Subject: three cars that make one robot

Hello,

We sell toys online to parents of children from five up. We'd like a set of three toy cars that a child combines by hand into one robot. We expect to sell 100,000 sets a year.

Each car should roll on four wheels on a table and fit a space 110 mm long and 60 mm wide, because the tray is the same for all three. The robot should be no taller than 250 mm with its arms down. It should stand by itself on a surface that slopes 8 degrees, whichever way it faces. Our postage band allows 160 g for the toy. We want no batteries.

Our accessories have round handles 4.5 mm across and weigh up to 5 g. The robot must hold one in its hand and keep its pose. Nothing that a child has to pull apart should need more than 30 N.

Most of our returns are limbs broken in the post or on the first day, joints that have gone limp, and colour that has rubbed off. If a parcel is dropped and something comes off, the child should be able to put it back without tools. The toy has to pass EN 71-1 and ASTM F963, drops included.

We need to buy it at 3.50 euros a set, boxed, with the moulds paid for separately.

We understand that you have the usual toy factory behind you: a toolroom, plastics and rubber moulding, zinc casting, stamping, spray and pad printing, sewing, electronics and hand assembly, with suppliers of springs, magnets, fasteners and packaging.

Please tell us what you would propose.

Kind regards

# The design

**What the cars and the robot ask of each other**

The tray sets the length of every car at 110 mm, and the robot may be 250 mm tall. Three cars stood on end, one above another, would have to be under 83 mm each, and they would give no arms. So the cars have to divide.

The loads are small. I allow 23 g for an arm with its centre 40 mm out, and 5 g in a fist 75 mm out. That asks 0.023 × 9.81 × 0.040 + 0.005 × 9.81 × 0.075 = 0.013 N m at the shoulder. A 27 g leg held level, with its centre 65 mm out, asks 0.017 N m at the hip. Drops and children's hands are worse than either, so the joints must slip or come apart before they break.

**Which car becomes what**

The red car stays whole and becomes the torso. It lies on its back: its underside carries the head, its nose is the chest, its sides swing up as wings, and its tail and roof hang behind. The blue car splits along its centre line into two arms, and the yellow one into two legs. Each limb then has its own half of a car body as its shell, and no loose panels are left over.

The centre split rules out a steel axle from side to side in the blue and yellow cars. In all three cars, each 19 mm wheel runs on its own 4.5 mm stub, in a 4.7 mm bore. A shouldered screw seats on the stub's end and leaves 0.15 mm of end play each way, so the wheel stays free however hard the screw is driven.

**A leg too long for its car**

With the leg at full length, the hip would stand 20 mm beyond the yellow car's tail, and the car would be about 116 mm long. A second folding joint could hide that, but it would add another pivot that can go limp. I let the thigh slide 25 mm into the shin instead, and the car comes to 96 mm. A spring tongue on the thigh clicks into the shin at both ends, and a 3 mm lug in a slot stops the travel. Drawn out, the thigh is still guided over 11.3 mm.

**Folding the torso away**

The abdomen turns through 89 degrees into the red car. Two strips of its own front wall bend as pawls and click into notches on the frame, upright and folded. The head turns over on two pins. The wings shut by swinging back past the tail, because their roof edges can't pass the front wheels, and a jaw on the frame snaps over a boss inside each. The roof swings up from the tail until its windscreen rests on the bonnet.

**Joints that don't go limp**

A pivot clamped by its screw holds only as well as the screw was driven, and it loosens. Ratchets hold well but add pieces and assembly time, which work against a price of 3.50 euros. I use slit eyes: the eye's two jaws carry flats that stand 0.06 to 0.12 mm into the pin, and the jaws spring apart over it. The screw seats on the pin's end and doesn't affect the grip.

| Joint | Needed, N m | Slips at, N m (estimate) |
|---|---|---|
| Shoulder plug | 0.013 | 0.05 |
| Shoulder fold | 0.013 | 0.085 |
| Hip | 0.017 | 0.08 |
| Ankle | 0.03 | 0.10 |

The ankle's load is the toy's 1.4 N acting at the toe, 43 mm ahead of the pin, shared by two feet.

Tolerance is the weak point. A scatter of 0.1 mm on a diameter takes 0.05 mm off each side, and the hip's flats stand only 0.07 mm into the peg. At the loose end the hip barely holds a level leg. The neck plate has no room for an eye, so it drags on a bought rubber ring, squeezed from 1.0 to 0.8 mm.

**Limbs that come off before they break**

Arms and legs must come off anyway to make the cars. Magnets would do it, but a magnet that works loose is a swallowing hazard, and they cost more than a moulded peg. Each arm has a 6.4 mm peg, 7 mm deep in a slit socket, and each leg fits over a 7.4 mm peg, 9 mm deep. A bead 0.06 mm high clicks into a groove in the peg. I estimate 18 N to pull off an arm and 24 N for a leg. A dropped limb can pop out and be pushed back, but a landing on the shoulder's tip bends the arm's socket first.

**Standing up**

The soles are the halves of the yellow car's bonnet and windscreen, which slope. The heel reaches the floor about 17.5 mm below the ankle, and a fin under the front reaches 17 mm, so the foot stands level to within a degree.

**One plastic, three colours**

At 100,000 sets a year, every shell is injection moulded. Polystyrene is cheaper, but the sprung jaws would crack. Polypropylene is tough, but it is slippery and creeps, which is wrong for friction joints. ABS suits both the jaws and the polished skins. It is coloured through, so there is no paint to rub off. Most windows and lamps are sunk 0.35 mm, and all are left in the body colour.

Walls are mostly 1.4 mm. At 2 mm the toy would weigh roughly 140 × 2 / 1.4 = 200 g. Outer faces have about 1 degree of draft, and bosses and ribs 0.6. Gates are to sit on edges that a neighbour hides where possible, and slides are to form the cross holes. There are 55 mouldings in 39 shapes. The wheel, the shoulder link and the halves of the upper arm and thigh serve both sides, which saves moulds.

**Putting it together and mending it**

The roof is pinned to the tail, and the head closes round its neck stud. Nose, tail and head are laid into one frame half, the other half closes over them, and three screws hold the lot. The abdomen follows, then the wings, which the rear wheels keep on their stubs. Arms and legs are built separately and plugged on last. There are 44 screws in three kinds, all with a cross recess and all driven until they seat. A damaged arm or leg can be replaced by pulling it off and posting a new one. There is no wiring.

**Check against the brief**

The model below still has the old hip sockets, the old fists and straight arm pegs; all the changes asked for here must be drawn and tried before it is released for moulds.

- Car size, 110 × 60 mm: met. The longest is 96 mm and the widest about 51 mm, mirrors included.
- Rolling on four wheels: met on a table. The red car has only 9.5 − 9.0 = 0.5 mm under its shoulder sockets, so it will drag on carpet.
- Height, 250 mm: met, at 220 mm, or 223 mm with a wing straight up.
- Slope of 8 degrees: to be tested. I estimate 10 degrees backward, the weakest way.
- Mass, 160 g: estimated at 140 g, to be weighed.
- No batteries: met.
- Accessory: not met at the loose end of the tolerance. The fist is 4.44 mm wide at the middle of the handle, a light nip on 4.5 mm, but a scatter of 0.1 mm undoes those 0.06 mm. The fingers must close further, by an amount to be worked out and tested.
- Keeping a pose: to be tested, for the loose end of the hip and for creep and wear. The hip's new socket must still hold 0.017 N m after all three.
- Pull of 30 N: not met at the tight end of the tolerance. I expect 24 N for a leg of nominal size, but 0.05 mm more on each side makes it about 24 × 0.12 / 0.07 = 41 N. The hip socket needs softer jaws with deeper flats, so that scatter changes the grip less at either end. Their thickness and depth have to be worked out and the pull tested, and thinner jaws may break sooner in a drop. An arm, whose flats stand 0.08 mm into its peg, comes to 18 × 0.13 / 0.08 = 29 N, too close for an estimate, so its new peg must be pulled as well. The pegs and tab that join the halves of the blue and yellow cars have no figure yet, and need one.
- Refitting without tools: to be tested for legs, which push back on if the drop has spared their pegs and sockets, and not met for arms until their new peg spares the socket, which a landing can bend. The other pieces are held by screws or pins, and would need a tool if they broke loose, so the drops must show that they stay on.
- Colour: met, as none is applied.
- EN 71-1 and ASTM F963: to be tested, drops included.
- Limbs that outlast a drop: not met, because of the arm's socket. I estimate that it begins to yield at about 6 N fore and aft on the shoulder's tip. ASTM F963's fall of 0.91 m brings 0.14 × 9.81 × 0.91 = 1.25 J, which 6 N would need about 0.2 m to absorb, so a landing on that tip will bend it. The arm's straight peg must become one that levers out below 6 N on that tip, which is 6 × 0.042 = 0.25 N m at the socket 42 mm further in, but only after the shoulder's fold has slipped, or a child would take the arm off by posing it. A tight fold pushed at the fist, with the socket 24 mm inside it, brings 0.085 × 0.17 / 0.12 × 99 / 75 = 0.16 N m there, so the fold may have to grip less, which the 0.013 N m it needs allows, and the arm may wobble more. The legs aren't worked out: a foot can land on its side 87 + 17 = 104 mm from the hip, whose peg and socket need the same sum.
- 3.50 euros: not costed. Moulded-in friction, unpainted ABS and the shared pieces serve it; 44 screws work against it. Mouldings, assembly and box must be priced before the moulds are ordered.

Gaps of several millimetres remain between some panels of the closed cars, as the price of splitting them into limbs. The buyer has still to say whether they will do.

design.py (build123d, millimetres) builds the pieces and their assembly, and ends with product, the parts list, where each made piece names the folder of its shop programs. Part 1 of 3:

FILE: design.py
"""Three toy cars that combine by hand into one robot: injection-moulded ABS shells, screwed together."""

import math
from functools import cache

from build123d import *


# ---------------------------------------------------------------- all mouldings
WALL = 1.4
DRAFT = 1.0
CORE_DRAFT = 0.6  # bosses, ribs and bores
GAP = 0.15  # between neighbouring shells
RUN = 0.2  # play of a wheel or pivot, on the diameter
SIDE_PLAY = 0.1  # each side of an eye, when its pivot's screw is seated
REGISTER, REGISTER_PLAY = 0.8, 0.06  # a boss enters the other half this far, and locates it
RELIEF = 0.35  # depth of windows, lamps and door seams
SEAM = 0.45
LEAD = 0.3  # lead-in chamfer of pegs and sockets
PEG_D, PEG_L, PEG_HOLE_D = 2.4, 4.0, 2.55  # pegs that line up the shells and join the car halves
PEG_BOSS_D, PEG_SLIT, PEG_NIP = 4.2, 1.6, 0.07  # a car peg's socket is slit into two spring fingers
DOWEL_D, DOWEL_HOLE_D, DOWEL_BOSS_D, DOWEL_L = 1.8, 1.95, 4.0, 2.4

# Every screw seats. A joint's friction comes from its slit eye, whose two jaws spring apart by NIP each over the pin
NIP, SNUG, SLIT, FLAT_ANGLE = 0.1, 0.05, 1.0, 55  # the bore is SNUG over the pin; the flats lie either side of the slit
LIGHT_NIP = 0.07  # of a stiff socket, of the hip's three flats, and of the second half of a doubled eye
FIRM_NIP = 0.12  # of the ankle and the shoulder's fold, which hold much weight
HALVES_GAP = 0.3  # between the two halves of a neck's socket, which spring likewise
CATCH, CATCH_LAND, CATCH_RAMP = 0.25, 0.3, 0.9  # groove of the limbs' couplings
BEAD = 0.06  # the socket's bead clicks into that groove, and stands this high on its flat
CORD, SQUEEZED, GLAND_W = 1.0, 0.8, 1.35  # the neck plate has no room for an eye, and drags on a captive rubber ring

# Tapping screws 2 x 6 and 2 x 8: pan head with cross recess
SCREW_D, SHORT, LONG = 2.0, 6.0, 8.0
HEAD_D, HEAD_H = 3.8, 1.66
PILOT_D, PILOT_L = 1.5, 5.4  # at the mouth
CLEAR_D, WELL_D, WELL_FLOOR = 2.3, 4.2, 1.2
BOSS_D, WELL_BOSS_D = 4.2, 6.4

# Shouldered tapping screws 2 x 6 at the wheels and the waist: the shoulder seats, and the piece turns under the head
STEP_D, STEP_L, STEP_HEAD_D, STEP_HEAD_H = 3.0, 1.5, 4.4, 1.3
STEP_PILOT_D, STEP_WELL_D = 1.6, 4.7

# ---------------------------------------------------------------- wheels
WHEEL_D, WHEEL_W = 19.0, 6.0
WHEEL_SPOKES, WHEEL_TREADS = 5, 30
COLLAR_D, STUB_D, WEB_HOLE_D = 5.9, 4.5, 3.3
HUB_D, HUB_RECESS = 7.2, 1.7
END_PLAY = 0.15  # each way
HUB_WEB = STEP_L - 2 * END_PLAY
ARCH_D = 20.6
SCREW_SINK = HUB_RECESS - END_PLAY  # the underside of the screw's head, below the wheel's face

# ---------------------------------------------------------------- red car: y from the middle of the frame, z from the axles
RED_TRACK = 24.3  # to the wheels' outer faces
FRONT_AXLE, REAR_AXLE = (-25.5, 0), (29, 0)
FRAME_HALF, SKIRT_HALF, TROUGH_HALF = 12.9, 11.0, 8.2
FRAME_OUTLINE = [(-31.8, -6.6, 1), (-31.8, 0, 3), (-28, 4.5, 4), (17.2, 4.5, 1), (19.8, 8.5, 4), (35.5, 8.5, 6), (40.4, 1.6, 3), (39.7, -4.8, 1), (35.8, -9.3, 1), (35.8, -12.4, 1), (23, -12.4, 3), (11.5, -17.5, 2), (-16.8, -17.5, 0.5), (-19, -13, 2), (-27.3, -13, 1), (-27.4, -10.1, 1)]
FRAME_STEP, TROUGH_REAR, LIP_X = -4.5, 18, 3.6
FRAME_SCREWS = [(-25, -7.4), (21.8, 0.4), (31.4, -7.4)]
NOSE_PEG, TAIL_PEG = (-19, -8.8), (22.5, -9.2)
TAB_IN, TAB_OUT = 8.1, 9.5  # tabs of the nose and tail lie against the skirts
WEB_HALF = 0.55  # their middle webs are clamped between the frame's bosses
FRAME_SEAT = WEB_HALF + WELL_FLOOR
ARM_SOCKET, ARM_PEG_D, ARM_PEG_L, ARM_CORE_D, ARM_CATCH = (-2.2, 3.6), 6.4, 7.0, 2.6, 4.7  # the groove lies this far along the peg
ARM_SLIT, ARM_FLAT, ARM_NIP = 24, 70, 0.08  # one jaw arches over the peg from the front
ARM_MOUNT, ARM_MOUNT_D = (ARM_SOCKET[0] - 0.5, ARM_SOCKET[1]), 10.6  # the boss lies forward of its bore, so the jaw is thickest at its root
MOUNT_X = TROUGH_HALF + ARM_PEG_L
WING_SEAT_D, WING_SLIT = 6.0, 50
LATCH_D, LATCH_BARB, LATCH_JAW, LATCH_X = 4.2, 0.4, 1.25, 20.4  # the boss inside a wing lands on a post and snaps behind a jaw
LATCH_RIB = [(-22.8, -12), (-20.2, -2.8)]
NECK_HINGE, NECK_PIN_D = (-8.5, 1.4), 3.0
WAIST_HINGE, WAIST_HUB_X, WAIST_RIM_R = (-9, -19.2), 12.6, 5.2
WAIST_TOOTH = [(-6.1, -0.9), (-4.8, -0.3), (-4.8, 0.2), (-5.6, 1.6), (-6.1, 1.6)]  # from the hinge; its steep flank holds the robot upright
PAWL_X, RIM_SLOT_FOOT = (TAB_IN + 0.1, 9.9), -5.0
PAWL_BACKING, BACKING_HALF = [(-8, -15), (-5.6, -15), (-4.7, -10.5), (-5.2, 4), (-8, 4)], 5.4  # thickens the pawls toward their root; the horns pass beside it
WAIST_STOP = [(-15.6, -17.4, 0.3), (-14.2, -17.4, 0.3), (-11.4, -14.6), (-11.9, -12.6), (-15.6, -15.8, 0.5)]
WAIST_RIBS = [((-11.4, -15), (-14.2, -0.6)), ((-6.6, -15), (-2.8, -0.6))]
ROOF_AT, ROOF_PIVOT = (43.5, -26.3), (-4.9, 4.9)  # the roof's origin, and from there its hinge, cranked up inside the tail
ROOF_PIN_D, ROOF_PIN_L, ROOF_PIN_HEAD_D, ROOF_PIN_X = 2.0, 6.0, 3.0, 15.9
ROOF_HOLE_D, KNURL_D, KNURL_L, KNURL_TEETH = 1.98, 2.06, 2.2, 12
HEAD_AT = (1.3, 3.6)  # from the neck plate's hinge
NECK_D, NECK_L, NECK_CAP_D, NECK_CAP_L = 4.2, 1.6, 5.6, 1.4
HEAD_SCREW, HEAD_JOINT = (0, 7.4), 1.6

# Skins are rows: a station, then the corners (u, v, blend) of the section there.
NOSE_SKIN = [
    (-26, (11, -29.5, 6), (16.6, -25.5, 2), (18.6, -12)),
    (-22.5, (12, -33, 6), (18, -29.5, 2.5), (19.4, -12)),
    (-19.5, (12, -36.8, 6), (19.2, -32, 2.5), (20.4, -12)),
    (-16, (12, -39.2, 6), (20.6, -34.2, 2.5), (21.2, -12)),
    (-12, (12, -41.2, 6), (22.3, -36.4, 2.5), (22.8, -12)),
    (-6, (12, -40.8, 6), (21.8, -36.8, 2), (22.4, -12)),
    (-1, (12, -39.6, 6), (21, -35.8, 1.5), (22, -12))]
NOSE_PROFILE = [(-46, -2.9), (-14, -2.3), (-14, -24), (-46, -21.8)]
NOSE_CHEEK = [(-32.6, 2), (-32.6, -7), (-28, -10.6, 0.5), (-27.8, -13.5, 1), (-29.6, -18, 2), (-27, -20.9, 1), (-10, -22.4), (-10, 2)]
TAIL_SKIN = [
    (-30, (9, 45.9, 5), (14.9, 45.6, 1), (15.4, 32)),
    (-23.5, (10, 47.2, 5), (15.6, 46.2, 2), (16.2, 32)),
    (-17, (11, 51, 5), (17.4, 48.6, 3), (18.8, 32)),
    (-9, (11, 52.6, 5), (18.9, 50, 3), (20.2, 32)),
    (-6, (11, 51.8, 5), (19.2, 49.4, 3), (20.4, 32)),
    (0, (11, 52.2, 5), (19.4, 49.8, 3), (20.6, 32)),
    (6, (11, 51.2, 5), (19.2, 48.8, 3), (20.4, 32))]
TAIL_PROFILE = [(56, 4), (43.4, 4.4), (43.4, 2), (41, 0.5), (40.2, -5), (36.4, -9.5, 0.5), (42.5, -14, 2), (40.4, -18.6, 1), (36.1, -19, 2.4), (36.1, -24.2, 2.4), (46, -23.6), (56, -22)]
ROOF_SKIN = [
    (-56, (7, -6, 5), (14.9, -9.2, 1.5), (15.6, -16)),
    (-45, (7, 1.8, 5), (14.4, -0.6, 1.5), (15.5, -11)),
    (-35, (7, 5.4, 5), (13.8, 3.6, 2), (15.2, -7)),
    (-24, (7, 5.8, 5), (13.6, 4, 2), (15, -6)),
    (-10, (7, 3.8, 5), (13.6, 2.2, 2), (15, -8)),
    (1, (7, 1.6, 5), (13.4, 0.3, 2), (14.6, -10)),
    (7, (7, 0.9, 5), (13.4, -0.4, 2), (14.6, -10)),
    (11.4, (7, -3.2, 5), (13.4, -4.2, 2), (14.6, -14))]
ROOF_PROFILE = [(10, 10.4), (-5.2, 10.4), (-2.6, 7.6), (-2.6, 1), (-3, -4), (-2, -11, 20), (-0.4, -23, 30), (-0.2, -35, 10), (-3.4, -43.5, 20), (-9.4, -51), (10, -56)]
KNUCKLE_X, KNUCKLE_D = (10.1, 12.5), 5.0
KNUCKLE_NIP, KNUCKLE_FLATS, KNUCKLE_JAW = 0.06, (90, -90), 3.2  # the flats face each other, and the slit runs this far past the pin's axis
LUG_X = KNUCKLE_X[1] + GAP
WING_SKIN = [
    (-69, (22.6, 9), (24.2, -3.5, 2), (24.3, -10, 2), (24, -14.6, 0.8), (23.3, -17.2, 0.6), (21.2, -22, 1), (13, -29)),
    (-55, (22.4, 9), (24.2, -3.5, 2), (24.4, -11, 2), (23.8, -16.4, 0.8), (23, -18.4, 0.6), (20.2, -24, 1), (12.6, -30.6)),
    (-42, (21.2, 9), (23.6, -3.5, 2), (23.8, -12, 3), (22.6, -19, 0.8), (21.4, -20.8, 0.6), (18, -28.4, 1), (12, -33.6)),
    (-26, (21, 9), (23.6, -3.5, 2), (23.9, -13, 3), (22.7, -19.8, 0.8), (21.4, -21.3, 0.6), (17.5, -30, 1), (12, -34.6)),
    (-6, (21.4, 9), (23.8, -3.5, 2), (24, -13, 3), (22.7, -20.4, 0.8), (21.3, -21.9, 0.6), (17.3, -30, 1), (12, -34.4)),
    (12, (21, 9), (23.2, -3.5, 2), (23, -13, 3), (21, -20.4, 0.8), (19.8, -21.9, 0.6), (16.4, -28.5, 1), (11, -33))]
WING_OUTLINE = [(-65.5, -15, 1), (-62, -9.5, 0.5), (-54, -3), (-43.5, 1.2, 0.5), (-9, 1.6), (-3, 5.5, 5), (5.5, 3.5, 5), (6, -10.5), (9, -15, 2), (5, -23, 4), (0.5, -31.8, 2), (-26, -32.2, 30), (-37.5, -29.4, 16), (-47, -21.6, 2), (-51, -21.4, 1), (-52.5, -19.4, 1), (-61, -18.6, 8)]
WING_WINDOWS = [[(-41, -22.5, 0.2), (-24.6, -22.5, 0.4), (-23.8, -28.6, 0.4), (-31, -28.1, 10)], [(-19.8, -22.6, 0.4), (-6.8, -23, 0.4), (-6.4, -28.6, 0.4), (-19.2, -28.7, 0.4)], [(-4.8, -23.3, 0.3), (-2.2, -23.5, 0.3), (-1.4, -28.5, 0.3), (-4.5, -28.6, 0.3)]]
WING_SEAMS = [[(-21.6, 0), (-22.4, -12), (-21.6, -29.7)], [(-45.5, -7), (-45.2, -14), (-44.4, -20.4)], [(-3.5, -21.6), (-7, -15), (-11.5, -8.5)],
              [(-43.4, -22.4), (-34, -28.5), (-26, -29.6), (-0.4, -29.6), (0.2, -22), (-21.6, -21.1), (-43.2, -21)]]
WING_INNER, WING_HUB, WING_LATCH = 15.7, 13.6, (-50.5, -15.6)
FACE_SKIN = [(-5.2, (2, 0.7, 0.6), (3.4, 4, 1), (3.9, 11, 1.4), (2.6, 14.4, 1.2)), (-3.9, (2.8, 0.3, 0.8), (4.8, 4, 1.4), (5.3, 11, 2), (3.8, 16.2, 1.8)),
             (-2, (3.2, 0.1, 0.8), (5.4, 4, 1.6), (5.9, 11, 2.4), (4.4, 17.2, 2.2)), (0, (3.4, 0, 0.8), (5.6, 4, 1.6), (6.2, 11, 2.4), (4.8, 17.7, 2.4))]
BROW = [(-1.6, (5.5, 10.7, 0.5), (4.9, 14.8, 1), (2.4, 17.2, 1)), (-4.2, (5.4, 10.85, 0.5), (4.7, 14.4, 1), (1.8, 16.7, 1)), (-6.5, (3.4, 11, 0.5), (3.1, 12.4, 0.6), (1, 13.2, 1))]
HELMET_SKIN = [(0, *FACE_SKIN[-1][1:]), (4, (3.2, 0.1, 0.8), (5.4, 4, 1.6), (6, 11, 2.4), (4.6, 17.5, 2.2)),
               (6, (2.8, 0.8, 0.8), (4.8, 4.4, 1.4), (5.4, 11, 2), (4.1, 16.8, 1.8)), (7.4, (2.2, 2.4, 0.6), (3.8, 5.2, 1), (4.4, 11, 1.4), (3.2, 15.4, 1.2))]
EAR_SKIN = [(0.6, (5, 5.4, 0.3), (6.2, 5.4, 0.5), (6.7, 13.4, 0.6), (5, 13.4, 0.3)), (4.4, (4.6, 3.9, 0.3), (6.6, 3.9, 0.6), (7.5, 14.8, 0.8), (4.6, 14.8, 0.3)),
            (8.4, (5.8, 7, 0.3), (7.4, 7, 0.6), (7.9, 13.6, 0.6), (6.2, 13.6, 0.3))]
HORN_SKIN = [(1.6, (3.2, 14, 0.4), (5.4, 14, 0.5), (5, 16.6, 0.7), (3.2, 16.6, 0.7)), (5.6, (3.8, 14.4, 0.4), (6.4, 14.4, 0.5), (6.9, 19, 0.8), (4.6, 19, 0.8)),
             (9.2, (5.9, 18, 0.4), (7.5, 18, 0.5), (7.8, 20.2, 0.6), (6.1, 20.2, 0.6))]

# ---------------------------------------------------------------- abdomen with the hips, from its hinge
ABDOMEN_SKIN = [(-22.3, (7.4, -5.5, 1), (12.4, -1.2, 1), (13.6, 20)), (-10.3, (8.8, -6.7, 1), (14.4, -0.6, 1), (15.3, 20)), (5, (12.4, -7.1, 1), (15, -2.6, 1), (15.3, 20))]
BELT_TOP, BELT_FOOT, BELT_FRONT, BELT_BACK = -20.0, -26.9, -6.3, 8.2
ABDOMEN_PROFILE = [(-9, 1.7), (-4.4, 1.9), (-2.8, 4, 2.6), (3, 4, 3), (5, 0.6, 1), (14.8, -1.5, 1), (14.5, -12.7), (16.5, -14.3, 0.5), (BELT_BACK, BELT_TOP + 0.5), (BELT_BACK - 0.4, BELT_TOP - 0.5), (-9, BELT_TOP - 0.5)]
VENT_PITCH, VENT_W, VENT_FOOT = 5.8, 1.4, -9.3
VENT_TOP, VENT_BEND = -2.8, 2.0  # behind the nose the outer vents bend outward as slits
HIP_AT, HIP_X, CROTCH_HALF = (-0.9, -36.5), 10.6, 3.8
PEG_SPLAY, PEG_TOE = 6.25, 4.25  # degrees by which the hip pegs lean
HIP_PEG_D, HIP_CATCH, HIP_PEG_TIP = 7.4, 1.4, 3.6  # from the middle of the thigh
HIP_FLATS = (FLAT_ANGLE, -FLAT_ANGLE, 180)  # the third, opposite the slit, lifts the peg into both jaws

# ---------------------------------------------------------------- blue car: shoulder from its fold axis, forearm from the elbow
FOLD_X = 35.4
LINK_ROOT_H, LINK_H, LINK_T, LINK_EYE_T, FOLD_PIN_D = 7.6, 10.2, 7.0, 5.0, 5.0
POD_WHEEL_Y, BLOCK_BACK, POD_BACK = -15.0, 7.8, 10.2  # the two pods meet when the car is closed
POD_SKIN = [
    (-5, (12, 16.4), (0, 16, 3), (-6, 13, 2), (-8, 6, 2), (-8.4, -10)),
    (1, (12, 18.4), (-1, 17.8, 3), (-8, 15, 2), (-10, 8, 2), (-10.4, -10)),
    (5, (12, 18.6), (-1, 18, 3), (-9, 15.4, 2), (-11, 8, 2), (-11.2, -10)),
    (11, (12, 16), (-2, 15.6, 3), (-9.4, 14, 2), (-11.4, 7, 2), (-11.2, -10)),
    (19, (12, 15.5), (-2, 15, 3), (-8.2, 13.6, 2), (-10.6, 7, 2), (-10, -10)),
    (27, (12, 13.7), (-1, 13.3, 3), (-6.6, 12.4, 1.6), (-8.8, 6, 2), (-8.4, -10)),
    (37, (12, 11.2), (0, 10.8, 3), (-4.4, 10.2, 1.4), (-6.2, 5, 2), (-6, -10))]
POD_OUTLINE = [(-3.4, 22), (-3.4, 15), (0, 12.8), (4.5, 9), (9, -4.2), (13.6, -4.2), (15.1, -2.5), (17.6, 2.4, 1), (35, 0.9, 0.5), (35, 22)]
POD_FLARE = [(-13.6, 23), (-12.8, 28.2), (-9.4, 32.4), (-5, 33.4), (11, 33.8)]
POD_CORING = [(12, -1.4, 0.6), (14.3, -1.4, 0.6), (16.1, 2.6, 0.5), (16.1, 4.6, 0.5), (12, 4.9, 0.5), (11.8, 9.8, 0.5), (8.4, 10.1, 0.5), (8.2, 8.6, 0.5), (10.4, 5.2, 4), (11.7, 2, 4)]
POD_RIB = 1.2  # props the pod's skin on the corner that takes the block's screw
POD_SEAM = [(8, 5.2), (13.8, 8.6), (22, 8.4), (28.4, 8.9), (32, 10.2)]
POD_QUARTER = [(19.4, 0), (24.3, 4.8, 4), (33.2, 5.2, 0.8), (33.2, 0)]
POD_LAMP = [(16.4, 12.6, 0.3), (18, 9.9, 0.4), (25, 9.6, 0.5), (27.8, 10.8, 0.3), (25.6, 12, 1)]
BLOCK_OUTLINE = [(-5.6, -5.6, 5.5), (2.8, -5.6, 4), (4.6, -4.3, 0.6), (13.9, -4.3, 1), (15.5, -2.5, 1), (18.2, 3.5, 3), (18.2, 11, 2), (2.6, 12.4, 2), (-5.6, 3.4, 5)]
BLOCK_MOUTH = [(-9, -9), (4.4, -9), (5.5, 0, 2), (5.3, 9, 1), (4.4, 15), (-9, 15)]  # where the link swings
BLOCK_WEB = [(1.6, -3), (3.6, -4.9), (5.2, -4), (6.6, -4), (6.6, -2.6), (3.2, -1)]  # ties the arm's socket to the pivot's boss
BLOCK_SCREW, BLOCK_PEG = (14.4, 7.4), (7.4, 9.4)
SWIVEL_X, ARM_L = 10.6, 36.2
SWIVEL_D, SWIVEL_CAP_D, SWIVEL_Z, SWIVEL_L, SWIVEL_CAP_L = 7.2, 9.4, -4.3, 2.2, 2.0
SWIVEL_COLLAR_D = 12.2
ARM_HALF, ARM_ROUND, ARM_FOOT = 6.6, 5.0, 10.5
ARM_SCREW, ARM_DOWELS = (0, 21), [(0, 28.5), (0, 34.2)]
EYE_HALF, EYE_R, ELBOW_PIN_D = 3.5, 5.5, 5.6
FOREARM_JOINT, PIVOT_SEAT = 2.0, 2.0  # where cabin and forearm meet; a pivot screw's head above the cheek
SPLIT_X, CABIN_WHEEL_X, CABIN_AXLE = 10.3, -14.2, (11, 10)
CABIN_ARCH = (-ARM_L, SWIVEL_X)  # round the pod's wheel when the car is closed
CABIN_SKIN = [
    (-46, (14, -26.4), (1, -25.8, 3), (-4.6, -24.8, 2), (-9.6, -12.5, 1), (-12.2, -9, 1.5), (-13.8, 2, 3), (-13.4, 21)),
    (-26, (14, -26.8), (1, -26.2, 3), (-5, -25.2, 2), (-10.2, -12, 1), (-12.4, -8.6, 1.5), (-13.8, 2, 3), (-13.4, 21)),
    (-11, (14, -26.4), (1, -25.6, 3), (-4.8, -24, 2), (-10.4, -11.4, 1), (-12.4, -8, 1.5), (-13.8, 2, 3), (-13.4, 21)),
    (-4, (14, -19.4), (0, -18, 3), (-6.8, -16, 2), (-10.8, -9.6, 1), (-12.6, -6.6, 1.5), (-13.8, 2, 3), (-13.4, 21)),
    (3, (14, -10.8), (0, -10, 3), (-8, -8.8, 2), (-11.4, -6.6, 1), (-13, -4, 1.5), (-14, 3, 3), (-13.6, 21)),
    (13, (14, -9.6), (0, -8.8, 3), (-7.8, -7.4, 2), (-11.2, -5, 1), (-12.8, -2.4, 1.5), (-13.9, 4, 3), (-13.6, 21)),
    (21, (14, -5.8), (1, -5, 3), (-6, -3.4, 2), (-9.4, -1, 1), (-11, 1.6, 1.5), (-12.2, 7, 3), (-12, 21)),
    (28, (14, 3), (8, 3.6, 2), (4, 4.6, 1.4), (1.4, 6.2, 1), (0, 8.4, 1.2), (-0.8, 12, 2), (-0.6, 21))]
CABIN_OUTLINE = [(-44, -30), (-44, -23.4), (-35, -23.4), (-32, -13.5), (-35.5, -12), (-36, -6.6, 0.5), (-31.5, -3.6, 1), (-31.5, 2.2), (-24.5, 12), (4, 12), (8, 16, 4), (24.6, 16, 2), (27, 8, 6), (26, -4), (20, -30)]
CABIN_WINDOWS = [[(-2.5, -12.4, 0.2), (-18, -13, 0.4), (-19, -22.6, 0.4), (-11.5, -22, 4)], [(-20.5, -13.1, 0.4), (-30.4, -13.5, 0.4), (-32.4, -22.6, 0.4), (-21.5, -22.6, 0.4)]]
CABIN_SEAMS = [[(-19, -11), (-18.4, 0), (-19.4, 8.6), (-3, 8.6), (-1.6, 0), (-1, -8)]]
FOREARM_FACE = [(20.6, 14.4, 0.6), (14.6, 14.2, 1), (10.4, 5.6, 1), (6.6, 4.6, 1), (2.2, 7.6, 6.4), (-4.6, 5.4, 6.4), (-9.9, -2.1, 1), (-18.5, -1.4, 12), (-27.4, -7.4, 2), (-27.6, -27), (-9, -27), (6.6, -3.8, 1), (15, -3.8, 5), (20.6, 3, 6)]
FOREARM_APRON = [(19, 14.3), (23.6, 14, 1.5), (25.3, 7.5, 5), (24.4, -3), (14, -12), (1, -12), (4, 0), (17, 4)]
FOREARM_SCREWS = [(16.3, 7.1), (-23.2, -10)]
FOREARM_PEGS = [(12.2, 0.4), (-14.5, -12.7)]
FOREARM_RIB = [(-8.6, -6.8), (-24, -6.6, 6), (-27.3, -7.8, 2), (-27.4, -28), (-26.1, -28), (-26.1, -12.2, 0.5), (-21, -12.2, 1.5), (-21, -8, 0.5), (-8.6, -8.1)]
FOREARM_HOLLOWS = [[(15.3, 12.7, 0.5), (19.1, 12.9, 0.5), (19.1, 10.6, 0.5), (14.3, 10.6, 0.5)],
                   [(19, 3.4, 0.6), (16.4, -1.2, 0.5), (13.6, 0), (12, -2.4), (7.6, -2.4, 0.5), (9, -6), (-6, -30), (-26.1, -30), (-26.1, -13.6, 0.6), (-19.6, -13.6, 1.5), (-19.6, -8.3, 0.6), (-8.4, -8.3, 0.5), (-8.4, -2.6, 0.5),
                    (-3.7, 4.3, 5), (2, 6, 5), (6.4, 3.2, 1), (12.4, 3.8, 0.6)]]
FOREARM_SCOOP = [(1, -6.7), (3.4, -6.65), (7.6, -5.6, 3.4), (8.2, 3), (1, 3)]  # takes the upper arm when the car is closed
FIST_Y, FIST_GRIP, FIST_OPENING, FINGER_LINES = -32.6, (3.8, -17), 4.4, (-15.4, -17.9, -20.4)
FIST_SIDE = [(-26.6, -23), (-38, -23, 1.4), (-37.7, -12.6, 1.4), (-32.4, -11.4, 1), (-29.4, -8.4, 1.4), (-26.6, -8.6)]
FIST_PLAN = [(2.1, -26), (2.1, -27.7), (-1.6, -27.9, 0.6), (-1.8, -30.6, 1), (-0.4, -34, 0.6), (-0.2, -37.2, 1.2), (3, -37.7), (8.9, -37.3, 4.4), (9, -26)]

# ---------------------------------------------------------------- yellow car: from the hip with the knee drawn out, foot from the ankle
THIGH_HALF, THIGH_DEEP, THIGH_R, THIGH_L = 5.3, 4.8, 6.2, 41.5
THIGH_SCREW, THIGH_DOWEL, THIGH_LUG, THIGH_JOINT = (0, -11), (0, -24), (0, -33.5), -1.2
KNEE_TONGUE, KNEE_TONGUE_HALF, KNEE_TOOTH, KNEE_NOTCH = (-30.5, -39), 2.2, -37.8, 0.4  # a spring tongue clicks into the shin at both ends
KNEE_TRAVEL, GUIDE_TOP, LUG_D = 25.0, -30.2, 3.0
SHIN_HALF, SHIN_INNER, SHIN_TOP, TONGUE_HALF = 6.7, 5.45, -24.8, 3.6
ANKLE, ANKLE_PIN_D = (6, -87), 5.4
FLAP_HINGE, FLAP_PIN_D, FLAP_EYE_R, FLAP_EYE_HALF = (9.6, -28.4), 3.8, 3.2, 2.0
SHIN_OUTLINE = [(-14.6, SHIN_TOP, 0.5), (-18.5, -32), (-20.3, -37, 0.5), (-13.8, -40, 2), (-12.6, -47, 6), (-8.4, -55, 10), (-6.4, -63, 5), (-6, -66.8, 1.5), (-3.8, -68.4, 1), (12.8, -68.4, 1.5), (12.8, SHIN_TOP, 3.2)]
TONGUE_OUTLINE = [(-10.8, -49, 1), (-10.4, -58, 6), (-5.6, -67, 8), (0.2, -80, 10), (0.4, -92.6, 5.5), (11.6, -92.6, 5.5), (11.6, -85), (12.45, -80, 2), (11.4, -66, 1), (0, -64, 1)]
SHIN_HOLLOWS = [[(-6.1, -35.6, 0.6), (-16, -35.6, 0.4), (-12.6, -38.8, 2), (-11.2, -46.6, 5), (-7.8, -53.4, 0.6), (-6.1, -53.4, 0.6)],
                [(-7.7, -26.2, 0.5), (-12, -26.2, 0.5), (-13.1, -28.4, 0.5), (-7.7, -28.4, 0.5)],
                [(6.1, -34.8, 0.5), (11.5, -34.8, 0.5), (11.5, -67.1, 0.5), (6.1, -67.1, 0.5)]]
KNEE_PLATE = [(-13.6, -24.4, 0.3), (-15.4, -24.4, 0.5), (-20, -33, 40), (-22.9, -43.2, 0.4), (-21.5, -43.6, 0.4), (-18.6, -33.5, 38)]
SHIN_SCREW, PANEL_SCREWS, PANEL_SEAT = (-11, -32), [(-8.9, -42.5), (0, -64.3)], 7.1
LEG_WHEEL_X, KNEE_AXLE, ANKLE_AXLE = 14.9, (5.1, -35.6), (5.1, -85.6)
PANEL_INNER = SHIN_HALF
PANEL_SKIN = [
    (-97, (13, 14), (14, 6, 1), (14.4, 3.5, 1), (14.6, -2, 2), (13.8, -5.8, 0.8), (12.2, -8.8, 0.6), (8.6, -11.8, 1), (2, -15.5)),
    (-82, (13.6, 14), (14.4, 6, 1), (15, 3.5, 1), (15.4, -3, 2), (14.6, -8.2, 0.8), (12.7, -11.2, 0.6), (8.6, -14.8, 1), (2, -19)),
    (-70, (14.6, 14), (15, 6, 1), (14.4, 3.5, 1), (15.3, -3, 2), (14.6, -10, 0.8), (12.6, -12.6, 0.6), (8.2, -18.2, 1), (2, -25)),
    (-55, (14.6, 14), (15, 6, 1), (14.4, 3.5, 1), (15.3, -3, 2), (14.6, -11.3, 0.8), (12.4, -14, 0.6), (8.2, -21, 1), (2, -26.4)),
    (-43, (14, 14), (14.8, 6, 1), (15, 3.5, 1), (15.5, -3, 2), (14.6, -12, 0.8), (12.2, -15.3, 0.6), (8.2, -21.8, 1), (2, -24.6)),
    (-26, (13.4, 14), (14.2, 6, 1), (14.6, 3.5, 1), (15, -3, 2), (14.1, -9.4, 0.8), (12, -12.8, 0.6), (8.2, -16, 1), (2, -18)),
    (-16, (12, 14), (12.8, 6, 1), (13.2, 3.5, 1), (13.4, -2, 2), (12.6, -7, 0.8), (11.2, -9.6, 0.6), (8, -12.4, 1), (2, -14))]
PANEL_OUTLINE = [(-26, -21), (-11.4, -19, 1), (-6.4, -23.2, 1), (7, -23.4, 1.5), (8.8, -30), (8.8, -88), (6, -91, 3), (-3.4, -91.2), (-8.4, -92, 0.8), (-9.6, -85), (-11.6, -80), (-13.6, -75, 3), (-15.8, -70.4, 6), (-19.4, -62, 20), (-21, -52, 20), (-20.6, -44.6), (-26, -43.2)]
PANEL_WINDOWS = [[(-16.2, -38.4, 0.2), (-14.6, -51.4, 0.3), (-22.4, -51), (-21.6, -44.9)], [(-14.5, -52.2, 0.3), (-13, -69.4, 0.4), (-18.8, -70), (-22.4, -60), (-22.4, -51.8)]]
PANEL_SEAMS = [[(-12.6, -52), (-7, -50.6), (4.8, -52), (4.8, -73.6)], [(-13, -78.6), (-5.6, -78.2)]]
FLAP_SKIN = [
    (-4.6, (-11, 14), (4, 13.4, 5), (12.2, 9.8, 3), (14.2, -4)),
    (3.4, (-11, 15.8), (4, 15, 5), (12.6, 10.8, 3), (14.5, -4)),
    (10, (-11, 15.8), (4, 14.8, 5), (12.6, 10.4, 3), (14.5, -4)),
    (13.4, (-11, 13.2), (4, 12.4, 5), (12.4, 8.6, 3), (14.3, -4)),
    (19.4, (-11, 11.8), (4, 10.8, 4), (11.8, 6.4, 3), (13.6, -4)),
    (25.4, (-11, 11.4), (3.5, 10.2, 4), (10.8, 4.8, 3), (12.8, -4))]
FLAP_OUTLINE = [(-6.6, -1.2), (17, -2.2), (17, 15.2), (6.2, 16, 1), (6, 22, 1), (-6.6, 21.6, 0.6)]
FLAP_PROFILE = [(20, -3.6), (9.4, -3.6), (5.6, 3, 12), (1.8, 10), (5.6, 15), (5.4, 26), (20, 26)]
FLAP_TAB, FLAP_TAB_Y, FLAP_TAB_TIP = (6.4, 8.8), (10.8, 12.2), -10.2
FOOT_IN, FOOT_OUT, FOOT_TROUGH = -6.8, 6.5, TONGUE_HALF + SIDE_PLAY
FOOT_OUTLINE = [(19.4, -3.8, 1), (7.8, 1.1, 1), (7.2, 4.2, 1), (0, 8, 6), (-4.6, 8.6, 4), (-7.5, 4.6, 4), (-14, 3, 8), (-21, -2, 8), (-34, -2.8, 10), (-44.4, -1.4, 1)]
FOOT_CHANNEL = [(5.9, 12), (5.9, -6, 5.8), (-10, -7, 10), (-28, -6.5, 4), (-34.5, -2), (-34.5, 12)]
FOOT_HOLLOW = [(15.6, -4, 0.5), (7.3, -0.6, 0.3), (7.3, -7.4, 7), (-10, -8.4, 10), (-28.5, -7.9, 5), (-34.6, -4.2, 1), (-43.6, -2.9, 0.5), (-47, -8, 1), (-47, -22), (13.2, -22), (13.2, -9, 2)]
TOE_SCREW, TOE_PEG, HEEL_PEG = (-38.8, -7.6), (-44.8, -7.8), (9.6, -10.2)
SOLE_PEG, SOLE_LUG_X = (2.6, -11.2), (-2.2, -0.8)
SOLE_DROP = 17.0
SOLE_SKIN = [
    (-56, (-11, -8.4), (1, -7.9, 3), (5.2, -7.1, 1), (7.4, -5, 0.6), (9, 13)),
    (-46, (-11, -12.4), (2, -11.8, 3), (6.4, -10.8, 1), (8.8, -8.4, 0.6), (10.4, 13)),
    (-35, (-11, -15), (2, -14.4, 3), (7, -13.2, 1), (9.6, -10.6, 0.6), (11.2, 13)),
    (-22, (-11, -15.9), (2, -15.2, 3), (7.6, -13.8, 1), (10.6, -11, 0.6), (12.2, 13)),
    (-11, (-11, -15.4), (2, -14.8, 3), (8, -13.6, 1), (11.2, -11, 0.6), (12.8, 13)),
    (-5, (-11, -16.2), (3, -16.4, 3), (9.6, -14.6, 1.6), (12.8, -11.4, 1), (14.2, 13)),
    (13.5, (-11, -16), (2.6, -18, 3), (9.6, -14.8, 1.6), (13, -10.4, 1), (14.6, 13)),
    (18, (-11, -12), (0.4, -12, 3), (6.4, -9.8, 1.6), (9.8, -5.6, 1), (11.4, 13)),
    (21.6, (-11, -3.4), (-4, -2.8, 2), (1, -1, 1.4), (4, 2, 1), (5, 13))]
SOLE_PROFILE = [(23, -4.6), (10, -3.8, 1), (6.4, -9.4, 6), (1, -12.8, 6), (-7.5, -13.2), (-9.5, -11.9), (-23, -12.1, 30), (-36, -11, 30), (-46, -8.6, 30), (-54, -6), (-54, -20), (23, -20)]

# ---------------------------------------------------------------- pose, in degrees
LEFT, RIGHT = 1, -1
TORSO_AT, TORSO_PITCH = (0, 5.5, 158.03), -3.5
HEAD_TURN = 20
WING_LIFT = {LEFT: -132.5, RIGHT: -114.5}
ARM_FOLD = {LEFT: 2, RIGHT: 0.5}
ARM_SWIVEL = {LEFT: 10, RIGHT: 23}
ELBOW_DROP = {LEFT: 24, RIGHT: 23}
HIP_SWING, ANKLE_BEND = 6, 6.1  # both feet stand flat
FLAP_TILT = {LEFT: 4, RIGHT: 0}

# ---------------------------------------------------------------- travel, to where two pieces meet
ARM_PULL, LEG_PULL = 55, 25
WAIST_TRAVEL, HIP_TRAVEL, ROOF_TRAVEL, STOW_TRAVEL = [-3.3, 89.1], [-120, 39], [-13.8, 91.7], [0, 180]
WING_ENDS, FOLD_ENDS, ELBOW_ENDS, FLAP_ENDS, ANKLE_ENDS = (-360, -43), (-80.4, 61.4), (-29, 90.4), (-5, 90.8), (1.6, 62.9)
WING_SHUT, FOLD_SHUT, ELBOW_SHUT, FLAP_SHUT, ANKLE_SHUT = WING_ENDS[0], -80, 90, 90, 62.5  # as the cars stand


# ================================================================ sketches and features
def spot(axis, h, u, v):
    """The point at h along the axis; (u, v) are the other two coordinates in the order x, y, z."""
    return Vector({"x": (h, u, v), "y": (u, h, v), "z": (u, v, h)}[axis])


def turn(x=0, y=0, z=0):
    return Location((0, 0, 0), (x, y, z))


def outline(axis, h, corners):
    """A sketch across the axis: a polygon whose corners (u, v, radius) are rounded."""
    points = [spot(axis, h, *c[:2]) for c in corners]
    count = len(points)
    ways = [(points[(k + 1) % count] - points[k]) for k in range(count)]
    turns = [math.radians(ways[k - 1].get_angle(ways[k])) for k in range(count)]
    reach = [(c[2] if len(c) > 2 else 0) * math.tan(t / 2) for c, t in zip(corners, turns)]
    share = [min(1, (w.length - 0.1) / (reach[k] + reach[(k + 1) % count] + 1e-9)) for k, w in enumerate(ways)]
    reach = [r * min(share[k - 1], share[k]) for k, r in enumerate(reach)]
    edges = []
    for k, p in enumerate(points):
        into, out, following = ways[k - 1].normalized(), ways[k].normalized(), (k + 1) % count
        if reach[k]:
            edges.append(Edge.make_tangent_arc(p - into * reach[k], into, p + out * reach[k]))
        edges.append(Edge.make_line(p + out * reach[k], points[following] - out * reach[following]))
    return Face(Wire(edges))


def inset(corners, by):
    """The polygon moved inward by one distance, or by one for each side."""
    count = len(corners)
    by = by if isinstance(by, list) else [by] * count
    hand = math.copysign(1, sum(a[0] * b[1] - b[0] * a[1] for a, b in zip(corners, corners[1:] + corners[:1])))
    normals = [Vector(a[1] - b[1], b[0] - a[0]).normalized() * hand for a, b in zip(corners, corners[1:] + corners[:1])]
    moved = []
    for k, c in enumerate(corners):
        before, after = normals[k - 1], normals[k]
        bend = before.cross(after).Z
        shift = (before + after) * ((by[k - 1] + by[k]) / 2 / (1 + before.dot(after)))
        shift += (after - before) * ((by[k] - by[k - 1]) / 2 / max(1 - before.dot(after), 0.3))
        radius = [max(c[2] - math.copysign(by[k], bend * hand), 0.3)] if len(c) > 2 else []
        moved.append((c[0] + shift.X, c[1] + shift.Y, *radius))
    return moved


def box(u0, u1, v0, v1, radius=0):
    return [(u0, v0, radius), (u1, v0, radius), (u1, v1, radius), (u0, v1, radius)]


def side_box(side, u0, u1, v0, v1, radius=0):
    return box(*sorted((side * u0, side * u1)), v0, v1, radius)


def flipped(corners):
    return [(-c[0], *c[1:]) for c in reversed(corners)]


def swung(corners, at, angle):
    """An outline turned about its origin by the angle, and moved to at."""
    points = [Vector(c[:2]).rotate(Axis.Z, angle) + Vector(at) for c in corners]
    return [(p.X, p.Y, *c[2:]) for p, c in zip(points, corners)]


def both_sides(half):
    return flipped(half) + list(half)


def strip(path, width=SEAM):
    """The outline of a narrow groove along a path."""
    points = [Vector(p) for p in path]
    ways = [(points[min(k + 1, len(points) - 1)] - p).normalized() if k == 0 else (p - points[k - 1]).normalized() for k, p in enumerate(points)]
    sides = [(a + b).cross(Vector(0, 0, width / 2)) / (1 + a.dot(b)) for a, b in zip(ways, ways[1:] + ways[-1:])]
    return [tuple(p + s)[:2] for p, s in zip(points, sides)] + [tuple(p - s)[:2] for p, s in zip(points[::-1], sides[::-1])]


def pad(axis, corners, start, end, draft=DRAFT, edge=0, mode=Mode.ADD):
    """Extrudes an outline from start to end; it narrows by the draft, and its far edge is rounded."""
    way = spot(axis, math.copysign(1, end - start), 0, 0)
    solid = extrude(outline(axis, start, corners), abs(end - start), way, mode=Mode.PRIVATE).solid()
    if draft:
        walls = [f for f in solid.faces() if abs(f.normal_at().dot(way)) < 0.5]
        solid = solid.draft(walls, Plane(spot(axis, start, 0, 0), z_dir=way), draft)
    if edge:
        solid = solid.fillet(edge, solid.faces().sort_by(Axis((0, 0, 0), way))[-1].edges())
    add(solid, mode=mode)


def tapered(axis, corners, start, end, drafts, mode=Mode.ADD):
    """A pad with a draft of its own on each side."""
    narrow = inset(corners, [abs(end - start) * math.tan(math.radians(d)) for d in drafts])
    loft([outline(axis, start, corners), outline(axis, end, narrow)], ruled=True, mode=mode)


def pocket(axis, corners, start, end, draft=DRAFT, edge=0):
    pad(axis, corners, start, end, draft, edge, Mode.SUBTRACT)


def turned(axis, at, steps, mode=Mode.ADD):
    """Revolves the steps (h, diameter) about the axis through at."""
    profile = [(steps[0][0], 0), *steps, (steps[-1][0], 0)]
    aside = spot(axis, 0, math.cos(0.4), math.sin(0.4))
    sketch = Face(Wire.make_polygon([spot(axis, h, *at) + aside * (d / 2) for h, d in profile]))
    revolve(sketch, Axis(spot(axis, 0, *at), spot(axis, 1, 0, 0)), mode=mode)


def post(axis, at, start, end, d, draft=CORE_DRAFT, lead=0, mode=Mode.ADD):
    """A round boss of diameter d at start, which narrows by the draft; lead chamfers its end."""
    tip = d - 2 * abs(end - start) * math.tan(math.radians(draft))
    ending = [(end - math.copysign(lead, end - start), tip), (end, tip - 2 * lead)] if lead else [(end, tip)]
    turned(axis, at, [(start, d), *ending], mode)


def bore(axis, at, start, end, d, draft=0, lead=0):
    """A hole from its mouth at start; lead chamfers the mouth."""
    way = math.copysign(1, end - start)
    mouth = [(start - way * 0.05, d + 2 * lead + 0.1), (start + way * lead, d)] if lead else [(start, d)]
    turned(axis, at, [*mouth, (end, d - 2 * abs(end - start) * math.tan(math.radians(draft)))], Mode.SUBTRACT)


def screw_well(axis, at, face, seat):
    """The sunken seat of a screw's head, with the hole for its shank."""
    way = math.copysign(1, seat - face)
    mouth = WELL_D + 2 * abs(seat - face) * math.tan(math.radians(CORE_DRAFT))
    turned(axis, at, [(face - way * 0.1, mouth), (seat, WELL_D), (seat, CLEAR_D), (seat + way * 2.2, CLEAR_D)], Mode.SUBTRACT)


def pilot(axis, at, mouth, way, depth=PILOT_L):
    bore(axis, at, mouth, mouth + way * depth, PILOT_D, CORE_DRAFT, LEAD)


def pivot(axis, at, root, end, d, depth):
    """A pin, d across at the middle of its eye. The far cheek is screwed down tight on its end."""
    post(axis, at, root, end, d + 2 * abs(root) * math.tan(math.radians(0.5)), 0.5, LEAD)
    pilot(axis, at, end, math.copysign(1, root - end), depth)


def register(axis, at, face, way, d):
    """The recess in which a pin or boss of the other half seats."""
    bore(axis, at, face, face + way * REGISTER, d + REGISTER_PLAY, lead=0.15)

def slit_eye(axis, at, mouth, end, d, slit, reach, flats=(FLAT_ANGLE, -FLAT_ANGLE), draft=0, nip=NIP, bead=None):
    """The bore for a pin of diameter d, slit at an angle as far as reach. Its flats press on the pin; the first may carry a bead."""
    way = math.copysign(1, end - mouth)

    def chord(depth, angle):
        return swung(box(d / 2 - depth, d, -d / 2, d / 2), at, slit + angle)

    with BuildPart() as hole:
        post(axis, at, mouth, end, d + SNUG, draft)
        for angle in flats:
            pocket(axis, chord(nip, angle), mouth, end, -draft)
        if bead is not None:
            taper = abs(bead - mouth) * math.tan(math.radians(draft))
            loft([outline(axis, bead + h, chord(nip + depth + taper, flats[0])) for h, depth in catch_profile(BEAD)], ruled=True, mode=Mode.SUBTRACT)
        turned(axis, at, [(mouth - way * 0.05, d + SNUG + 2 * LEAD), (mouth + way * (LEAD + 0.2), d - 0.4)])
        pad(axis, swung(box(0, reach, -SLIT / 2, SLIT / 2), at, slit), mouth, end, -draft)
    add(hole.part, mode=Mode.SUBTRACT)


def catch_profile(depth):
    """Steps (along, depth) of a coupling's bead or groove."""
    return [(-CATCH_LAND / 2 - CATCH_RAMP, 0), (-CATCH_LAND / 2, depth), (CATCH_LAND / 2, depth), (CATCH_LAND / 2 + CATCH_RAMP, 0)]


def plug(root, groove, tip, d):
    """A coupling peg along x, d across at its root and tapered like its socket, whose bead snaps into the groove."""
    way = math.copysign(1, tip - root)
    steps = [(root - way, -LEAD), (root, -LEAD), (root + way * LEAD, 0), *((groove + way * h, depth) for h, depth in catch_profile(CATCH)), (tip - way * CATCH_RAMP, 0), (tip, 0.4)]
    turned("x", (0, 0), [(h, d - 2 * depth - 2 * abs(h - root) * math.tan(math.radians(0.5))) for h, depth in steps])


def neck_socket(at, foot, top, d, cap_d, cap_l):
    """The socket of a headed stud along z. A flat in each half presses on the stud's neck."""
    with BuildPart() as hole:
        post("z", at, foot, top, d + SNUG, 0)
        pad("z", box(at[0] - d, at[0] + d, LIGHT_NIP - d / 2, d / 2 - LIGHT_NIP), foot, top, 0, mode=Mode.INTERSECT)
        turned("z", at, [(foot - 1, d + 2 * LEAD), (foot, d + 2 * LEAD), (foot + LEAD + 0.2, d - 0.4), (top - LEAD - 0.2, d - 0.4), (top, d + 2 * LEAD), (top, cap_d + 0.3), (top + cap_l + 0.3, cap_d + 0.3)])
    add(hole.part, mode=Mode.SUBTRACT)


def gland(axis, at, mouth, end, d):
    """The bore for a pin of diameter d, widened at its mouth for a rubber ring, which a chamfer leads in."""
    way, seat = math.copysign(1, end - mouth), d + 2 * SQUEEZED
    step = mouth + way * (GLAND_W + LEAD)
    turned(axis, at, [(mouth - way * 0.1, seat + 2 * LEAD + 0.2), (mouth + way * LEAD, seat), (step, seat), (step, d + RUN), (end, d + RUN)], Mode.SUBTRACT)


def step_pilot(axis, at, mouth, way):
    """The pilot of a shouldered screw."""
    bore(axis, at, mouth, mouth + way * (SHORT - STEP_L + 0.7), STEP_PILOT_D, 0.5, 0.15)


def axle_stub(axis, at, root, face):
    """The stub of a wheel whose outer face lies at face. The screw's shoulder seats on its end, so the wheel stays free."""
    way = math.copysign(1, face - root)
    shoulder, end = (face - way * h for h in (WHEEL_W + END_PLAY, SCREW_SINK + STEP_L))
    turned(axis, at, [(root, COLLAR_D), (shoulder, COLLAR_D - 0.1), (shoulder, STUB_D), (end - way * LEAD, STUB_D - 0.05), (end, STUB_D - 0.05 - 2 * LEAD)])
    step_pilot(axis, at, end, -way)


def eased(rows):
    """Bezier control rows along a skin, three to a span, on curves through the given rows that never overshoot them."""
    flat = [[r[0], *(n for c in r[1:] for n in (*c, 0)[:3])] for r in rows]
    rates = [[(v - u) / (b[0] - a[0]) for u, v in zip(a, b)] for a, b in zip(flat, flat[1:])]
    inner = [[2 * p * q / (p + q) if p * q > 0 else 0 for p, q in zip(a, b)] for a, b in zip(rates, rates[1:])]
    ends = [[1.4 * r - 0.4 * s for r, s in zip(rates[k], inner[k])] for k in (0, -1)]
    slopes, controls = [ends[0], *inner, ends[1]], [flat[0]]
    for a, b, p, q in zip(flat, flat[1:], slopes, slopes[1:]):
        third = (b[0] - a[0]) / 3
        controls += [[u + third * s for u, s in zip(a, p)], [v - third * s for v, s in zip(b, q)], b]
    return [(r[0], [tuple(r[j:j + 3]) for j in range(1, len(r), 3)]) for r in controls]


def skin(axis, rows, close, depth=0.0, mode=Mode.ADD):
    """A car panel's body, lofted through its rows, depth below its surface. close turns a row's corners into a polygon."""
    stations = [(h, close(corners)) for h, corners in eased(rows)]
    sections = []
    for k, (h, corners) in enumerate(stations):
        (h0, before), (h1, after) = stations[max(k - 1, 0)], stations[min(k + 1, len(stations) - 1)]
        count, depths = len(corners), []
        for i in range(count):
            j = (i + 1) % count
            side = (Vector(corners[j][:2]) - Vector(corners[i][:2])).normalized()
            drift = (Vector(after[i][:2]) + Vector(after[j][:2]) - Vector(before[i][:2]) - Vector(before[j][:2])) / (2 * (h1 - h0))
            depths.append(depth * math.hypot(1, side.cross(drift).Z))
        points = [spot(axis, h, *c[:2]) for c in inset(corners, depths)]
        ways = [points[(i + 1) % count] - points[i] for i in range(count)]
        blends = [min(c[2], 0.45 * ways[i - 1].length, 0.45 * ways[i].length) for i, c in enumerate(corners)]
        curves = []
        for i, p in enumerate(points):
            into, out, j = ways[i - 1].normalized(), ways[i].normalized(), (i + 1) % count
            if blends[i]:
                curves.append([p - into * blends[i], p, p + out * blends[i]])
            curves.append([p + out * blends[i], points[j] - out * blends[j]])
        sections.append(curves)
    faces = [Face.make_bezier_surface(patch) for k in range(0, len(sections) - 1, 3) for patch in zip(*sections[k:k + 4])]
    faces += [Face(Wire([Edge.make_bezier(*curve) for curve in sections[k]])) for k in (0, -1)]
    add(Solid(Shell(faces)), mode=mode)


def back_to(u):
    return lambda corners: [*corners, (u, corners[-1][1], 0), (u, corners[0][1], 0)]


def square_corner(corners):
    return [*corners, (corners[0][0], corners[-1][1], 0)]


def relief(axis, shapes, start, end, floor, bars=()):
    """Sinks windows, lamps and seams into a skin; floor builds what lies under them, and the bars stay standing."""
    with BuildPart() as marks:
        for corners in shapes:
            pad(axis, corners, start, end, 0)
        for corners in bars:
            pocket(axis, corners, start, end, 0)
        floor()
    add(marks.part, mode=Mode.SUBTRACT)


def hand(side):
    """The pieces of the left side are drawn; the right ones are their mirror images."""
    if side == RIGHT:
        mirror(about=Plane.YZ, mode=Mode.REPLACE)


def mirrored(left):
    with BuildPart() as right:
        add(left)
        hand(RIGHT)
    return right.part


def car_peg(axis, at, face, way):
    """A plain peg on one half of a car."""
    post(axis, at, face - way * 0.3, face + way * PEG_L, PEG_D + 0.07, 0.5, LEAD)


def car_socket(axis, at, back, root, tip, angle=0):
    """Its socket in the other half: two spring fingers stand from root to tip on a wall that is slit right through, and nip the peg near their tips."""
    way, grip = math.copysign(1, tip - root), PEG_D - 2 * PEG_NIP
    post(axis, at, root - way * 0.2, tip, PEG_BOSS_D)
    turned(axis, at, [(back - way * 0.1, PEG_HOLE_D + 2 * LEAD), (back + way * LEAD, PEG_HOLE_D), (tip - way * 1.3, PEG_HOLE_D - 0.05), (tip - way * 0.8, grip), (tip - way * 0.25, grip), (tip + way * 0.05, grip + 0.5)], Mode.SUBTRACT)
    pocket(axis, swung(box(-2.6, 2.6, -PEG_SLIT / 2, PEG_SLIT / 2, 0.5), at, angle), back - way * 0.1, tip + way * 0.1, 0.5)


# ================================================================ wheel and hardware
@cache
def make_wheel():
    rim, web, bore_r = WHEEL_D / 2, -HUB_RECESS, (STUB_D + RUN) / 2
    section = [(rim, -WHEEL_W), (rim - 0.1, 0, 1), (7.3, 0, 0.4), (6.9, -0.5), (3.2, -0.5), (3, -0.1), (STEP_WELL_D / 2, -0.1), (STEP_WELL_D / 2, web), (WEB_HOLE_D / 2, web), (WEB_HOLE_D / 2, web - HUB_WEB),
               (bore_r, web - HUB_WEB), (bore_r, LEAD - WHEEL_W), (bore_r + LEAD, -WHEEL_W), (HUB_D / 2 - 0.08, -WHEEL_W), (HUB_D / 2, web - 0.1), (rim - WALL - 0.1, web - 0.1, 0.5), (rim - WALL, -WHEEL_W)]
    with BuildPart() as wheel:
        revolve(outline("y", 0, section), Axis.Z)
        spokes = PolarLocations(0, WHEEL_SPOKES, start_angle=12).locations
        extrude([p * outline("z", -0.6, [(2.6, 0, 0.5), (6.7, -2.9, 1), (6.7, 2.9, 1)]) for p in spokes], 0.5, (0, 0, 1))
        extrude([p * outline("z", 0, [(3.7, 0, 0.3), (6.2, -1.7, 0.3), (6.2, 1.7, 0.3)]) for p in spokes], 2, (0, 0, -1), mode=Mode.SUBTRACT)
        extrude([p * outline("z", 0, box(-6.5, -4.2, -0.5, 0.5, 0.4)) for p in spokes], 2, (0, 0, -1), mode=Mode.SUBTRACT)
        treads = PolarLocations(0, WHEEL_TREADS, start_angle=6).locations
        extrude([p * outline("z", 0, box(rim - 0.35, rim + 1, -0.3, 0.3)) for p in treads], 2.8, (0, 0, -1), mode=Mode.SUBTRACT)
    return wheel.part


def cross_recess(top, floor):
    for corners in (box(-1.1, 1.1, -0.3, 0.3), box(-0.3, 0.3, -1.1, 1.1)):
        pocket("z", corners, top, floor, 8)


@cache
def make_screw(length):
    with BuildPart() as screw:
        turned("z", (0, 0), [(-length, 0.4), (0.8 * SCREW_D - length, SCREW_D), (0, SCREW_D), (0, HEAD_D), (0.96, HEAD_D), (HEAD_H, 1.3 * SCREW_D)])
        cross_recess(HEAD_H, 0.7)
    return screw.part


@cache
def make_shouldered_screw():
    with BuildPart() as screw:
        turned("z", (0, 0), [(-SHORT, 1.3), (0.6 - SHORT, SCREW_D), (-STEP_L, SCREW_D), (-STEP_L, STEP_D), (0, STEP_D), (0, STEP_HEAD_D), (0.6, STEP_HEAD_D), (STEP_HEAD_H, 2.8)])
        cross_recess(STEP_HEAD_H, 0.1)
    return screw.part


@cache
def make_ring(d):
    with BuildPart() as ring:
        Torus((d + CORD) / 2, CORD / 2)
    return ring.part


@cache
def make_roof_pin():
    with BuildPart() as pin:
        turned("z", (0, 0), [(-ROOF_PIN_L, ROOF_PIN_D - 0.5), (0.3 - ROOF_PIN_L, ROOF_PIN_D), (0, ROOF_PIN_D), (0, ROOF_PIN_HEAD_D), (0.25, ROOF_PIN_HEAD_D), (0.5, ROOF_PIN_D)])
        tooth = outline("z", -0.4, [(0.9, -0.16), (KNURL_D / 2, 0), (0.9, 0.16)])  # the knurl enters last and grips the tail's lug
        extrude([p * tooth for p in PolarLocations(0, KNURL_TEETH).locations], KNURL_L, (0, 0, -1))
    return pin.part


# ================================================================ red car
def frame_boss_d(side):
    return WELL_BOSS_D if side == LEFT else BOSS_D


ROOF_HINGE = swung([ROOF_PIVOT], ROOF_AT, -TORSO_PITCH)[0]
LATCH_AT = (REAR_AXLE[0] + WING_LATCH[0], REAR_AXLE[1] + WING_LATCH[1])
LATCH_ANGLE = math.degrees(math.atan2(-WING_LATCH[1], -WING_LATCH[0]))


def wing_catch(inner):
    """Drawn round the shut wing's boss, with u toward the wing's hinge and v the way that it shuts."""
    r, back = LATCH_D / 2 + 0.02, LATCH_D / 2 + 0.1 + LATCH_JAW
    jaw = [(r + 0.1, 0.6), (r + 0.1, -0.8), (r - LATCH_BARB, -1.35, 0.2), (r + 0.3, -2.9), (back, -2.9, 0.3), (back, 0.6, 0.3)]
    pad("x", swung([(-2.4, 6, 0.5), (-2.4, 1, 2), (1, -3.5, 1), (back + 0.4, -3.5, 0.5), (back + 3, -0.4), (back + 3, 6)], LATCH_AT, LATCH_ANGLE), inner, SKIRT_HALF, 0)
    pad("x", swung(box(-1.8, 1, r - 0.07, r + 3.3, 0.5), LATCH_AT, LATCH_ANGLE), SKIRT_HALF - 0.2, LATCH_X, 0.5)
    pad("x", swung(inset(jaw, -0.07), LATCH_AT, LATCH_ANGLE), SKIRT_HALF - 0.2, LATCH_X, 0.5)
    pad("x", strip(LATCH_RIB, WALL), SKIRT_HALF - 0.2, RED_TRACK - WHEEL_W - 1, 0.5)  # props the post on the deck, behind the wheel


def waist_hub(inner):
    """The boss of the abdomen's screw, in a rim that is notched for the robot and for the car. Two ribs brace it to the deck."""
    post("x", WAIST_HINGE, SKIRT_HALF, TAB_IN, 2 * WAIST_RIM_R + 0.04)
    bore("x", WAIST_HINGE, TAB_IN, inner, 2 * WAIST_RIM_R - 3.4, DRAFT)
    post("x", WAIST_HINGE, inner + 0.2, TAB_IN, STUB_D)
    turned("x", WAIST_HINGE, [(SKIRT_HALF - 0.2, 7), (WAIST_HUB_X, BOSS_D)])
    pad("x", WAIST_STOP, SKIRT_HALF - 0.2, WAIST_HUB_X - 0.3, CORE_DRAFT)
    for foot, top in WAIST_RIBS:
        pad("x", strip([foot, top], 1.3), inner + 0.2, TROUGH_HALF + 0.05, CORE_DRAFT)
        pad("x", strip([(WAIST_HINGE[0] + (foot[0] - WAIST_HINGE[0]) / 2, WAIST_HINGE[1] + 2), foot, top], 1.3), inner + 0.1, WAIST_HUB_X - 0.1, CORE_DRAFT)
    for fold in (0, WAIST_TRAVEL[1]):
        pocket("x", swung([(y - 0.03, z) for y, z in WAIST_TOOTH], WAIST_HINGE, fold - TORSO_PITCH), TAB_IN - 0.1, PAWL_X[1] + 0.3, 0)
    step_pilot("x", WAIST_HINGE, WAIST_HUB_X, -1)
